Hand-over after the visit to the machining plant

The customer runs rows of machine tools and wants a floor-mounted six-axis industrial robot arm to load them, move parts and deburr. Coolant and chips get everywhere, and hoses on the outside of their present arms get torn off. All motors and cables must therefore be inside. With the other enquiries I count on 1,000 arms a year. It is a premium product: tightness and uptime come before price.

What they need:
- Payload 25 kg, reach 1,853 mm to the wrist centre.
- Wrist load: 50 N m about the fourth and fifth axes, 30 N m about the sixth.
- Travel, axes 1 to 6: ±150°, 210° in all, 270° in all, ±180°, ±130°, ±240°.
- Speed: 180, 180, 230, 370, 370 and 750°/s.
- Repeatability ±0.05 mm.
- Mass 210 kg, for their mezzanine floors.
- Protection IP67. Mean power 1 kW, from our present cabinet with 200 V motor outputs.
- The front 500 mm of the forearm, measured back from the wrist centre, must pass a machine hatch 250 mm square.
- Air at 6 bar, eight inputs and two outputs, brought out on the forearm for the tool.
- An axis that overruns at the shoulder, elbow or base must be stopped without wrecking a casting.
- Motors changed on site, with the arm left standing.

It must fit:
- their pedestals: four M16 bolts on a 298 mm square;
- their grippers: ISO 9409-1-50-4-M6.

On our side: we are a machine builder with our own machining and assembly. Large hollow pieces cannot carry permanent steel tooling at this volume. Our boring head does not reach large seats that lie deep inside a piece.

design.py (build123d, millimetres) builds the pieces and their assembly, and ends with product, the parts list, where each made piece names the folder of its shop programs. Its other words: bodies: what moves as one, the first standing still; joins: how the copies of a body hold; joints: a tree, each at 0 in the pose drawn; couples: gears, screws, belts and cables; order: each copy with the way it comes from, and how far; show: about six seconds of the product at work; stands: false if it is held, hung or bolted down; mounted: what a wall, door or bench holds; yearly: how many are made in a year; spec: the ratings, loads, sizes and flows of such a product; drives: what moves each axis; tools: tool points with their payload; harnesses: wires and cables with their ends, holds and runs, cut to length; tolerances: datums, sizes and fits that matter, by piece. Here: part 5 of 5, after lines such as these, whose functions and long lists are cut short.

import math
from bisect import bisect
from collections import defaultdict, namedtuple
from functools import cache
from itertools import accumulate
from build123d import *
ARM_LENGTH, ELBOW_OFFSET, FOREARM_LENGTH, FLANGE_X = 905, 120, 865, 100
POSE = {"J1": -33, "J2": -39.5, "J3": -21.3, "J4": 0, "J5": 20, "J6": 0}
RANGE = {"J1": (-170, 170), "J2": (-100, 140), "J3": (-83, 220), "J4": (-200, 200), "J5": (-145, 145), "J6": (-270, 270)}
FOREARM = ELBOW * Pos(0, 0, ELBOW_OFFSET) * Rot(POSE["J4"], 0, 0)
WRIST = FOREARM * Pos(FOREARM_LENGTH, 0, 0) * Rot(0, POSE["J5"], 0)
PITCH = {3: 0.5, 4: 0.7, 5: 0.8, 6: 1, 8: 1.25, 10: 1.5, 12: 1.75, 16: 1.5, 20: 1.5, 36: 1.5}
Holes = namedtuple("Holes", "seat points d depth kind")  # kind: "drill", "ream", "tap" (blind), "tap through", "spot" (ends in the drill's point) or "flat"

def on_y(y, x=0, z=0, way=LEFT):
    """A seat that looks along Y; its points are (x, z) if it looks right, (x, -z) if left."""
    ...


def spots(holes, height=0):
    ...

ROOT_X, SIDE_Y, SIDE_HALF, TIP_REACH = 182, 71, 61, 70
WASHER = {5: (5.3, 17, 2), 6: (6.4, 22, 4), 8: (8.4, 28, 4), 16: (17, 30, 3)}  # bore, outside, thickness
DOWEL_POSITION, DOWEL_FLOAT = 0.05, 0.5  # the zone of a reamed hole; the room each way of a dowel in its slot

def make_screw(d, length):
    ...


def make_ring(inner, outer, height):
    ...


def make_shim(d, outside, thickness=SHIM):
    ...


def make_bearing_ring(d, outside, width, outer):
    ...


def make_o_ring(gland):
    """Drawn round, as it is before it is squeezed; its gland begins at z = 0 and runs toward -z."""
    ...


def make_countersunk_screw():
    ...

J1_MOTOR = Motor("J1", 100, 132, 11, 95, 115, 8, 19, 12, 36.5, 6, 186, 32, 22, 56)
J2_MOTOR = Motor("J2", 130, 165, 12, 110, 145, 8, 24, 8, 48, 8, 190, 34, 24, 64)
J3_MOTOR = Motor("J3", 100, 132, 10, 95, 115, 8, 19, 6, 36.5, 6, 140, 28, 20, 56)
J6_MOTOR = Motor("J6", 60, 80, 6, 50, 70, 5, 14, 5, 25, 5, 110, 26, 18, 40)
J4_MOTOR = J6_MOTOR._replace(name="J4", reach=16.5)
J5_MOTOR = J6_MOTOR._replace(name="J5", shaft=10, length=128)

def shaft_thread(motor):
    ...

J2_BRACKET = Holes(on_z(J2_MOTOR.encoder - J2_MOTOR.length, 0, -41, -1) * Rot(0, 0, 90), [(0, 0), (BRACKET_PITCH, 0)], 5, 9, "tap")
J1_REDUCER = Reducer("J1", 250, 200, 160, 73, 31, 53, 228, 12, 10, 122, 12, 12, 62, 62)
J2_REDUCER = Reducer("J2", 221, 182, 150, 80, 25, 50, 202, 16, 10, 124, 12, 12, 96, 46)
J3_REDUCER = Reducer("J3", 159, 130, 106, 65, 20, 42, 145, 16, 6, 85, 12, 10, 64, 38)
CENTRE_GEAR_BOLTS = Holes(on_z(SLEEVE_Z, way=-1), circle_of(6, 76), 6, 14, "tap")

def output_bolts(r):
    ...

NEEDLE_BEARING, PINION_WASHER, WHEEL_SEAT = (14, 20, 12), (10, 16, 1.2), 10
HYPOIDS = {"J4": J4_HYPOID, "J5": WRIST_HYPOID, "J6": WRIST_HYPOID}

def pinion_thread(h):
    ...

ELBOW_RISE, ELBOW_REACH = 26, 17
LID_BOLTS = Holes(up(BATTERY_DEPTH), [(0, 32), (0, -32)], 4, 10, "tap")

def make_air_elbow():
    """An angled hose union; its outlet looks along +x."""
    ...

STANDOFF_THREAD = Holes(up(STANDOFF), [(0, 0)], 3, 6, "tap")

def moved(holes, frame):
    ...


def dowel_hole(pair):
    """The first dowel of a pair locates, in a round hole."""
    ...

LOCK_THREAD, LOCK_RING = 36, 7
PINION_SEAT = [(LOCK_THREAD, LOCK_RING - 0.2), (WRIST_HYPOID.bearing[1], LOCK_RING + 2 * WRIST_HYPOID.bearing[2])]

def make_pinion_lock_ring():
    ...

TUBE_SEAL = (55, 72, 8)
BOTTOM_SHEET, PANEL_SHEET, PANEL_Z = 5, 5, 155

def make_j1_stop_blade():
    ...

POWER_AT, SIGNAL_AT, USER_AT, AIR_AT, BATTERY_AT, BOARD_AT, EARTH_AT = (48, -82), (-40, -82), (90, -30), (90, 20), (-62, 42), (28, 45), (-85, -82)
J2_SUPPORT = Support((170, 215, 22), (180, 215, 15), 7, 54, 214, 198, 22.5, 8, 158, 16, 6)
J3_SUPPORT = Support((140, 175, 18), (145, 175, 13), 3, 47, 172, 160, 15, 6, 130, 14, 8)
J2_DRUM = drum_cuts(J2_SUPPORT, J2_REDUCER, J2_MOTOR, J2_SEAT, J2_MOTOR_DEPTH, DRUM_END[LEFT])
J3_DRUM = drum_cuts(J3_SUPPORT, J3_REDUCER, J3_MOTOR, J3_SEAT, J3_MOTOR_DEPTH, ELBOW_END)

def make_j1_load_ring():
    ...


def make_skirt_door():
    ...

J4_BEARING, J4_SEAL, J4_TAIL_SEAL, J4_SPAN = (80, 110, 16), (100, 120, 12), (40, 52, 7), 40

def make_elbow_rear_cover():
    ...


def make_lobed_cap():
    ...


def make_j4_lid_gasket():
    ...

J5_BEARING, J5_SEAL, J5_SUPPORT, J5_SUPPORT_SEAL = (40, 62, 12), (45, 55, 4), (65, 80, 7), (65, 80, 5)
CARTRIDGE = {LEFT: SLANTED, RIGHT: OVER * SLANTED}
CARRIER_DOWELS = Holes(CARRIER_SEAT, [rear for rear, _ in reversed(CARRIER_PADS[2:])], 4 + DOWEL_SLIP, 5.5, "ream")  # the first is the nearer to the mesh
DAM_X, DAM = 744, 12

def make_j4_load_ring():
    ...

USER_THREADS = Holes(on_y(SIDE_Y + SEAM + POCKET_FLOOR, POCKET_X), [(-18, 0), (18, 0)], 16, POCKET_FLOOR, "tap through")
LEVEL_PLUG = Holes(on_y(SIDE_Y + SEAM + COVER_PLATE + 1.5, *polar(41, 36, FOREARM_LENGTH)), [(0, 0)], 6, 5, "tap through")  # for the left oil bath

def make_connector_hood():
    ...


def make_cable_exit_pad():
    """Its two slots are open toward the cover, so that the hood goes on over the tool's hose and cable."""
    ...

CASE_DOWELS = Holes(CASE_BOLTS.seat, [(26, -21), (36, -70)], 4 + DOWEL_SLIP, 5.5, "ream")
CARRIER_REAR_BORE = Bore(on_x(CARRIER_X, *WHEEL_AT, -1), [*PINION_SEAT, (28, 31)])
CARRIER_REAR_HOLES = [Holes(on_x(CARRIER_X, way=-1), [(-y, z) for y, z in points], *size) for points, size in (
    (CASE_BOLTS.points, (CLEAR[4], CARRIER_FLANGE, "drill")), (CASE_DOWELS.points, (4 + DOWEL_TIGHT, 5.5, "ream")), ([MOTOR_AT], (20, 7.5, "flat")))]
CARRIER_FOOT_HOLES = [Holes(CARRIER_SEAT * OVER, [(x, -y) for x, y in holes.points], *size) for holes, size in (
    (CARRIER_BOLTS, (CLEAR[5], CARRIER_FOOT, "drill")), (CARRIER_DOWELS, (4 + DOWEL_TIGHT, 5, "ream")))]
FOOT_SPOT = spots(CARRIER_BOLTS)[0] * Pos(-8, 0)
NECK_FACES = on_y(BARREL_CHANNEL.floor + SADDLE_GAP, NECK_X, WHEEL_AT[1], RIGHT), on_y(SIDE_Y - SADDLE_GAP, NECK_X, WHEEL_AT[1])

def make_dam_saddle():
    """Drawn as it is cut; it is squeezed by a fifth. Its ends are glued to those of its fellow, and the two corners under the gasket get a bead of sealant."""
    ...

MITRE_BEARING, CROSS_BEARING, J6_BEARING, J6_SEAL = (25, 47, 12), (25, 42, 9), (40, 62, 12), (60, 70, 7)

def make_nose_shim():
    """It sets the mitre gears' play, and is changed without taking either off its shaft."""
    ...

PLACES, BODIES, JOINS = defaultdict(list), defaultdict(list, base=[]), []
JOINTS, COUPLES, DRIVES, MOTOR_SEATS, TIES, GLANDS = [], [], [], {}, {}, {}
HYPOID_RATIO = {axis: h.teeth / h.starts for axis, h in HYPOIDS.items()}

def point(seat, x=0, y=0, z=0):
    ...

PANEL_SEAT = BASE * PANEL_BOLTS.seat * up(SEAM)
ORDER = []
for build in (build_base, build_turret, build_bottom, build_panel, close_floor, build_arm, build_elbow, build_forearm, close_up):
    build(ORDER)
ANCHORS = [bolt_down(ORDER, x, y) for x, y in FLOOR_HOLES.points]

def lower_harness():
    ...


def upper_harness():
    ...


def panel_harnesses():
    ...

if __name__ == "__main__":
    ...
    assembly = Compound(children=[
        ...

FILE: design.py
        *[place * make_elbow_rear_cover() for place in PLACES["Elbow rear cover"]],  # Elbow rear cover
        *[place * make_lobed_cap() for place in PLACES["Lobed cap"]],  # Lobed cap
        *[place * make_connector_hood() for place in PLACES["Connector hood"]],  # Connector hood
        *[place * make_cable_exit_pad() for place in PLACES["Cable exit pad"]],  # Cable exit pad
        *[place * make_ring(*WASHER[16]) for place in PLACES["Floor washer"]],  # Floor washer
        *[place * make_j1_stop_blade() for place in PLACES["J1 stop blade"]],  # J1 stop blade
        *[place * make_skirt_door() for place in PLACES["Skirt door"]],  # Skirt door
        *[place * make_j1_load_ring() for place in PLACES["J1 load ring"]],  # J1 load ring
        *[place * make_j4_load_ring() for place in PLACES["J4 load ring"]],  # J4 load ring
        *[place * make_j4_lid_gasket() for place in PLACES["J4 lid gasket"]],  # J4 lid gasket
        *[place * make_pinion_lock_ring() for place in PLACES["Pinion lock ring"]],  # Pinion lock ring
        *[place * make_shim(*PINION_WASHER) for place in PLACES["Pinion washer"]],  # Pinion washer
        *[place * make_dam_saddle() for place in PLACES["Dam saddle"]],  # Dam saddle
        *[place * make_countersunk_screw() for place in PLACES["Retainer screw"]],  # Retainer screw
        *[place * make_bearing_ring(*MITRE_BEARING, True) for place in PLACES["Mitre bearing outer ring"]],  # Mitre bearing outer ring
        *[place * make_bearing_ring(*MITRE_BEARING, False) for place in PLACES["Mitre bearing inner ring"]],  # Mitre bearing inner ring
        *[place * make_ring(*WASHER[8]) for place in PLACES["End washer M8"]],  # End washer M8
        *[place * make_nose_shim() for place in PLACES["Nose shim"]],  # Nose shim
        *[place * make_air_elbow() for place in PLACES["Air elbow"]],  # Air elbow
        *[place * make_o_ring(GLANDS["O-ring 40x1.5"]) for place in PLACES["O-ring 40x1.5"]],  # O-ring 40x1.5
        *[place * make_o_ring(GLANDS["O-ring 43x1.5"]) for place in PLACES["O-ring 43x1.5"]],  # O-ring 43x1.5
        *[place * make_o_ring(GLANDS["O-ring 50x1.5"]) for place in PLACES["O-ring 50x1.5"]],  # O-ring 50x1.5
        *[place * make_o_ring(GLANDS["O-ring 59x2"]) for place in PLACES["O-ring 59x2"]],  # O-ring 59x2
        *[place * make_o_ring(GLANDS["O-ring 61x1.5"]) for place in PLACES["O-ring 61x1.5"]],  # O-ring 61x1.5
        *[place * make_o_ring(GLANDS["O-ring 61x2"]) for place in PLACES["O-ring 61x2"]],  # O-ring 61x2
        *[place * make_o_ring(GLANDS["O-ring 63x1.5"]) for place in PLACES["O-ring 63x1.5"]],  # O-ring 63x1.5
        *[place * make_o_ring(GLANDS["O-ring 92x1.5"]) for place in PLACES["O-ring 92x1.5"]],  # O-ring 92x1.5
        *[place * make_o_ring(GLANDS["O-ring 93x2"]) for place in PLACES["O-ring 93x2"]],  # O-ring 93x2
        *[place * make_o_ring(GLANDS["O-ring 95x1.5"]) for place in PLACES["O-ring 95x1.5"]],  # O-ring 95x1.5
        *[place * make_o_ring(GLANDS["O-ring 104x1.5"]) for place in PLACES["O-ring 104x1.5"]],  # O-ring 104x1.5
        *[place * make_o_ring(GLANDS["O-ring 110x1.5"]) for place in PLACES["O-ring 110x1.5"]],  # O-ring 110x1.5
        *[place * make_o_ring(GLANDS["O-ring 130x2"]) for place in PLACES["O-ring 130x2"]],  # O-ring 130x2
        *[place * make_o_ring(GLANDS["O-ring 145x2"]) for place in PLACES["O-ring 145x2"]],  # O-ring 145x2
        *[place * make_o_ring(GLANDS["O-ring 180x2"]) for place in PLACES["O-ring 180x2"]],  # O-ring 180x2
        *[place * make_o_ring(GLANDS["O-ring 182x2"]) for place in PLACES["O-ring 182x2"]],  # O-ring 182x2
        *[place * make_o_ring(GLANDS["O-ring 200x2"]) for place in PLACES["O-ring 200x2"]],  # O-ring 200x2
        *[place * make_screw(3, 6) for place in PLACES["Screw M3x6"]],  # Screw M3x6
        *[place * make_screw(3, 10) for place in PLACES["Screw M3x10"]],  # Screw M3x10
        *[place * make_screw(4, 10) for place in PLACES["Screw M4x10"]],  # Screw M4x10
        *[place * make_screw(4, 12) for place in PLACES["Screw M4x12"]],  # Screw M4x12
        *[place * make_screw(4, 16) for place in PLACES["Screw M4x16"]],  # Screw M4x16
        *[place * make_screw(4, 40) for place in PLACES["Screw M4x40"]],  # Screw M4x40
        *[place * make_screw(5, 8) for place in PLACES["Screw M5x8"]],  # Screw M5x8
        *[place * make_screw(5, 10) for place in PLACES["Screw M5x10"]],  # Screw M5x10
        *[place * make_screw(5, 12) for place in PLACES["Screw M5x12"]],  # Screw M5x12
        *[place * make_screw(5, 16) for place in PLACES["Screw M5x16"]],  # Screw M5x16
        *[place * make_screw(6, 16) for place in PLACES["Screw M6x16"]],  # Screw M6x16
        *[place * make_screw(6, 20) for place in PLACES["Screw M6x20"]],  # Screw M6x20
        *[place * make_screw(6, 25) for place in PLACES["Screw M6x25"]],  # Screw M6x25
        *[place * make_screw(6, 30) for place in PLACES["Screw M6x30"]],  # Screw M6x30
        *[place * make_screw(6, 35) for place in PLACES["Screw M6x35"]],  # Screw M6x35
        *[place * make_screw(6, 40) for place in PLACES["Screw M6x40"]],  # Screw M6x40
        *[place * make_screw(6, 45) for place in PLACES["Screw M6x45"]],  # Screw M6x45
        *[place * make_screw(6, 120) for place in PLACES["Screw M6x120"]],  # Screw M6x120
        *[place * make_screw(8, 20) for place in PLACES["Screw M8x20"]],  # Screw M8x20
        *[place * make_screw(8, 25) for place in PLACES["Screw M8x25"]],  # Screw M8x25
        *[place * make_screw(8, 30) for place in PLACES["Screw M8x30"]],  # Screw M8x30
        *[place * make_screw(8, 45) for place in PLACES["Screw M8x45"]],  # Screw M8x45
        *[place * make_screw(10, 35) for place in PLACES["Screw M10x35"]],  # Screw M10x35
        *[place * make_screw(10, 40) for place in PLACES["Screw M10x40"]],  # Screw M10x40
        *[place * make_screw(10, 45) for place in PLACES["Screw M10x45"]],  # Screw M10x45
        *[place * make_screw(12, 35) for place in PLACES["Screw M12x35"]],  # Screw M12x35
        *[place * make_screw(16, 65) for place in PLACES["Screw M16x65"]],  # Screw M16x65
    ])


# ------------------------------------------------------------------ the product
YELLOW, GREY = "#f5c400 paint", "#3f4346 paint"
# Panel parts, the seal ring with its screw heads and the reducers' output faces are bedded in flange sealant; screws that end in a gear room have thread sealant
# J1 to J3 run in grease, the hypoid and mitre gears in oil
PIECES = {name: {"bought": "ISO4762 " + name.split()[1], "finish": "blackened steel"} for name in PLACES if name.startswith("Screw")}


def made(material, finish, *names):
    PIECES.update({name: {"folder": name.lower().replace(" ", "_"), "material": material, "finish": finish} for name in names})


def bought(name, sold_as, grams, *threads, material="steel", finish="steel", **more):
    PIECES[name] = {"bought": sold_as, "material": material, "finish": finish, "grams": grams, **({"threads": sum(threads, [])} if threads else {}), **more}


def tapped(holes):
    return [{"male": False, "d": holes.d, "pitch": PITCH[holes.d], "from": point(spot), "to": point(spot, z=-holes.depth)} for spot in spots(holes)]


def stud(d, length):
    return [{"male": True, "d": d, "pitch": PITCH[d], "from": [0, 0, 0], "to": [0, 0, -length]}]


def dowelled(*patterns):
    return {"general": "ISO 2768-mK", "features": [{"at": point(spot, z=-2), "d": holes.d, "position": DOWEL_POSITION} for holes in patterns for spot in spots(holes)]}


def levelled(fits, *seats):
    """The faces that set the squeeze of the dam's saddles."""
    return fits | {"features": fits["features"] + [{"at": point(seat), "place": 0.05} for seat in seats]}


def drum_fits(cuts):
    """These seats are beyond the boring head: they are finish-milled, gauged, and corrected through the cutter's offset"""
    (pilot, depth), (seat, _) = cuts.case_bore.steps[2], cuts.bearing_bore.steps[0]
    return {"general": "ISO 2768-mK", "features": [{"at": point(cuts.case_bore.seat, z=10 - depth), "d": pilot, "size": "H8", "position": 0.06},
                                                   {"at": point(cuts.bearing_bore.seat, z=-20), "d": seat, "size": [-0.04, 0.01], "position": 0.06}]}


# Base, turret, upper arm, elbow housing, forearm, wrist body and both pinion carriers come from the foundry in temper T6: 180 MPa proof stress, 80 HB
SIDED = [f"{side} {link}" for side in ("Left", "Right") for link in ("shoulder", "elbow", "forearm")]
made("aluminium A356", GREY, "Base")
made("aluminium A356", YELLOW, "Turret", "Upper arm", "Elbow housing", "Forearm", "Elbow rear cover", "Connector hood", "Wrist body", *(name + " cover" for name in SIDED))
made("aluminium A356", "aluminium", "J4 pinion carrier", "J4 gear lid", "Wrist pinion carrier", "Wrist gear case")
made("aluminium 6061-T6", YELLOW, "J4 seal ring")
made("aluminium 6061-T6", "aluminium", "J4 spacer", "J3 crush pad")
made("aluminium 5052-H32", YELLOW, "Floor cover", "Skirt door")
made("aluminium 5052-H32", GREY, "Connector plate", "Bottom plate")
made("steel DC01", "zinc steel", "Cable bracket", "J4 retainer", "J5 retainer")
made("case-hardening steel 16MnCr5", "steel", "J1 centre gear", "J1 pinion", *(f"{axis} {gear}" for axis in HYPOIDS for gear in ("motor pinion", "wheel")))
made("steel C45", "steel", "Cable tube", "J2 stub shaft", "J3 stub shaft", "J2 clamp plate", "J3 clamp plate", "J4 spindle", "J5 trunnion", "J6 sleeve", "J6 cross shaft", "J6 spacer")
made("steel C45", "blackened steel", "Wrist nose", "Tool flange", "Pinion lock ring", "J1 load ring", "J4 load ring")
made("alloy steel 42CrMo4", "blackened steel", "J1 stop blade", "J3 stop dog")
made("stainless steel 304", "steel", "Nose shim")
made("rubber NBR", "black rubber", "Bottom gasket", "Panel gasket", "Floor gasket", "Elbow rear gasket", "J4 lid gasket", "Gear case gasket", "Dam saddle", "Bracket cushion", *(name + " gasket" for name in SIDED))
made("TPU", "#3a3836 plastic", "J2 stop buffer")
made("PA6", "black plastic", "Lobed cap")
made("foam", "black rubber", "Cable exit pad")
made("FR4", "green plastic", "Encoder board")
PIECES["Pinion lock ring"]["threads"] = [{"male": True, "d": LOCK_THREAD, "pitch": PITCH[LOCK_THREAD], "from": [0, 0, 1], "to": [0, 0, LOCK_RING]}]
PIECES["Wrist pinion carrier"]["threads"] = tapped(Holes(CARRIER_REAR_BORE.seat, [(0, 0)], *PINION_SEAT[0], "tap"))

for m, rating, grams in ((J1_MOTOR, "2 kW 6.4 N m 9 A, 24 V brake 8 N m", (4100, 1900, 900, 110)), (J2_MOTOR, "3 kW 9.8 N m 17 A, up to 6000 rpm, 24 V brake 16 N m", (6400, 3100, 1700, 130)),
                         (J3_MOTOR, "1.5 kW 4.8 N m 7 A, 24 V brake 6 N m", (2900, 1350, 800, 100)), (J4_MOTOR, "400 W 1.27 N m 2.6 A, up to 6000 rpm, short shaft, 24 V brake 1.3 N m", (780, 370, 320, 60)),
                         (J5_MOTOR, "600 W 1.91 N m 4.2 A, up to 6000 rpm, 24 V brake 2 N m", (970, 420, 320, 60)), (J6_MOTOR, "400 W 1.27 N m 2.6 A, up to 6000 rpm, 24 V brake 1.3 N m", (780, 380, 320, 60))):
    unit = f"AC servo motor {m.frame} mm frame 200 V {rating}, absolute encoder, shaft oil seal, sockets keyed A or B"
    bought(m.name + " motor stator", unit, grams[0], finish="black paint")
    bought(m.name + " motor rotor", unit, grams[1], tapped(shaft_thread(m)))
    bought(m.name + " motor brake", unit, grams[2], *[tapped(J2_BRACKET)] * (m == J2_MOTOR), finish="black paint")
    bought(m.name + " motor encoder", unit, grams[3], material="PBT", finish="red plastic")

for r, rating, grams in ((J1_REDUCER, "hollow cycloidal reducer 980 N m 36.75:1", (9000, 6300, 1200)), (J2_REDUCER, "cycloidal reducer 1225 N m 161:1", (6200, 5400, 950)),
                         (J3_REDUCER, "cycloidal reducer 412 N m 105:1", (2900, 2300, 430))):
    unit = f"{rating}, with output oil seal"
    bought(r.name + " reducer case", unit, grams[0])
    bought(r.name + " reducer carrier", unit, grams[1], tapped(output_bolts(r)))
    bought(r.name + " reducer discs", unit, 2 * grams[2])
    if r == J1_REDUCER:
        bought("J1 reducer input sleeve", unit, 1500, tapped(CENTRE_GEAR_BOLTS))
    else:
        bought(r.name + " reducer input gear", unit, {"J2": 510, "J3": 280}[r.name])

for axis, ring, pinion in (("J4", 820, 75), ("J5", 375, 180), ("J6", 375, 180)):
    unit = f"lapped hypoid reducer set {HYPOID_RATIO[axis]:g}:1 for {axis}"
    bought(axis + " hypoid ring gear", unit, ring)
    bought(axis + " hypoid pinion", unit, pinion, tapped(pinion_thread(HYPOIDS[axis])))

for name, unit, grams in (("J2 support bearing", "deep groove ball bearing 61834 C4, 170x215x22", 1850), ("J3 support bearing", "deep groove ball bearing 61828 C4, 140x175x18", 900),
                          ("J4 bearing", "angular contact ball bearing 71916, 80x110x16", 370), ("Pinion bearing", "angular contact ball bearing 7300 B, paired, 10x35x11", 54),
                          ("J5 bearing", "four-point contact ball bearing 40x62x12", 115), ("J5 support bearing", "deep groove ball bearing 6713 C4, 65x80x7", 65),
                          ("Cross shaft bearing", "angular contact ball bearing 71905, 25x42x9", 43), ("Mitre bearing", "angular contact ball bearing 7005, 25x47x12", 78),
                          ("J6 bearing", "angular contact ball bearing 71908, 40x62x12", 110), ("J4 pinion bearing", "angular contact ball bearing 7302 B, paired, 15x42x13", 80)):
    bought(name + " outer ring", unit, round(0.65 * grams))
    bought(name + " inner ring", unit, round(0.35 * grams))

for name, (d, outside, width) in (("Cable tube seal", TUBE_SEAL), ("J2 lip seal", J2_SUPPORT.seal), ("J3 lip seal", J3_SUPPORT.seal), ("J4 lip seal", J4_SEAL), ("J4 tail seal", J4_TAIL_SEAL),
                                  ("J5 lip seal", J5_SEAL), ("J5 support seal", J5_SUPPORT_SEAL), ("J6 lip seal", J6_SEAL)):
    bought(name, f"rotary shaft seal DIN 3760 {d}x{outside}x{width} FKM", round((outside ** 2 - d ** 2) * width / 1100), material="rubber FKM", finish="#4a3226 plastic")

for name, gland in GLANDS.items():
    bought(name, name + " NBR 70, ISO 3601", round(gland.outer * gland.cord ** 2 / 330, 1), material="rubber NBR", finish="black rubber")

bought("Needle bearing", "needle bearing HK1412", 10.5)
bought("Mitre gear", "case-hardened, ground mitre gear, module 3, 20 teeth, hexagon bore 21", 165)
bought("J4 shim", "shim ring DIN 988 90x110x0.5", 12)
bought("J5 shim", "shim ring DIN 988 40x50x0.5", 2.8)
bought("J5 thrust ring", "shim ring DIN 988 40x50x2", 11)
bought("J6 shim", "shim ring DIN 988 25x35x0.5", 1.8)
bought("Cross shaft spacer", "support washer DIN 988 S 25x35x2", 7)
bought("Pinion key 8", "parallel key DIN 6885 A 3x3x8", 0.5)
bought("Pinion key 10", "parallel key DIN 6885 A 3x3x10", 0.7)
bought("Pinion washer", "support washer DIN 988 S 10x16x1.2", 1.1)
bought("End washer M5", "hardened shaft end washer 5.3x17x2", 3)
bought("End washer M6", "hardened shaft end washer 6.4x22x4", 11)
bought("End washer M8", "hardened shaft end washer 8.4x28x4", 17)
bought("Grease plug", "sealing screw plug M10", 8, stud(10, 8), finish="blackened steel")
bought("Flush plug", "headless screw plug M10x8, coated with thread sealant", 4, stud(10, 8), finish="blackened steel")
bought("Level plug", "headless screw plug M6x5, coated with thread sealant", 1, stud(LEVEL_PLUG.d, LEVEL_PLUG.depth), finish="blackened steel")
bought("End cap", "rubber-cased sealing end cap 40x7 NBR", 12, material="rubber NBR", finish="black rubber")
bought("Power connector", "heavy-duty panel connector, size 16 B, 40 poles 16 A 500 V", 260, material="aluminium", finish="grey paint")
bought("Signal connector", "M23 flange socket, 19 poles", 50, material="brass", finish="nickel")
bought("User socket", "M12 panel socket, 17 poles, M16x1.5", 25, stud(16, 8), material="brass", finish="nickel")
bought("Air union", "push-in bulkhead union for 6 mm hose, M16x1.5", 30, stud(16, 8), material="brass", finish="nickel")
bought("Air elbow", "push-in bulkhead swivel elbow for 6 mm hose, M16x1.5", 45, stud(16, 8), material="brass", finish="nickel")
bought("Battery box", "sealed panel battery holder, 4 x LR14, 6 V", 170, tapped(LID_BOLTS), material="ABS", finish="black plastic")
bought("Battery lid", "lid with contacts for the battery holder", 22, material="ABS", finish="black plastic")
bought("Cell", "alkaline cell LR14 1.5 V", 66)
bought("Standoff", "hexagon standoff M3x10, male and female", 2, tapped(STANDOFF_THREAD), stud(3, 4), material="brass", finish="nickel")
PIECES.update({"Dowel": {"bought": "ISO2338 4x10"}, "Retainer screw": {"bought": "ISO10642 M3x10", "finish": "blackened steel"}, "Floor washer": {"bought": "ISO7089 M16", "finish": "blackened steel"}})

CYCLE = (((-80, 30, 5, 0, 65, 90), 1.3), ((-80, 48, 8, 0, 50, 90), 0.6), ((-80, 10, 5, 0, 85, 0), 0.7), ((95, 15, -5, 90, 45, -180), 1.6), ((95, 35, 25, 90, 45, -180), 0.6), (POSE.values(), 1.4))

product = {
    "name": "Six-axis industrial robot arm",
    "yearly": 1000,
    "pieces": PIECES,
    "bodies": dict(BODIES),
    "joins": JOINS,
    "joints": sorted(JOINTS, key=lambda joint: (joint["name"] not in RANGE, joint["name"])),
    "couples": COUPLES,
    "drives": sorted(DRIVES, key=lambda drive: drive["joint"]),
    "tools": [{"on": "Tool flange-1", "at": point(WRIST, FLANGE_X), "payload_kg": 25}],
    "harnesses": [lower_harness(), upper_harness(), *panel_harnesses()],
    "order": ORDER,
    "show": [{"move": {axis: round(angle - POSE[axis], 1) for axis, angle in zip(POSE, angles)}, "seconds": seconds} for angles, seconds in CYCLE],
    "stands": False,
    "mounted": ["Base-1", *ANCHORS],
    "tolerances": {"Forearm": levelled(dowelled(*(moved(dowel_hole(CARRIER_DOWELS), at) for at in CARTRIDGE.values())), *(at * seat for at in CARTRIDGE.values() for seat in (FOOT_SPOT, on_y(SIDE_Y, DAM_X)))),
                   "Wrist pinion carrier": levelled(dowelled(CARRIER_FOOT_HOLES[1], CARRIER_REAR_HOLES[1]), FOOT_SPOT, *NECK_FACES),
                   "Wrist gear case": dowelled(dowel_hole(CASE_DOWELS)), "Upper arm": drum_fits(J2_DRUM), "Elbow housing": drum_fits(J3_DRUM)},
    "spec": {"grams": 210000, "volts": 200, "watts": 1000, "ip": 67, "mates": [["Tool flange-1", "PCD 50"]],
             "flows": [{"of": "air", "bar": 6, "in": point(PANEL_SEAT, *AIR_AT, PANEL_SHEET + 12), "out": point(FOREARM * spots(USER_THREADS, ELBOW_RISE)[1], ELBOW_REACH - 4), "bore": 4}]},
}
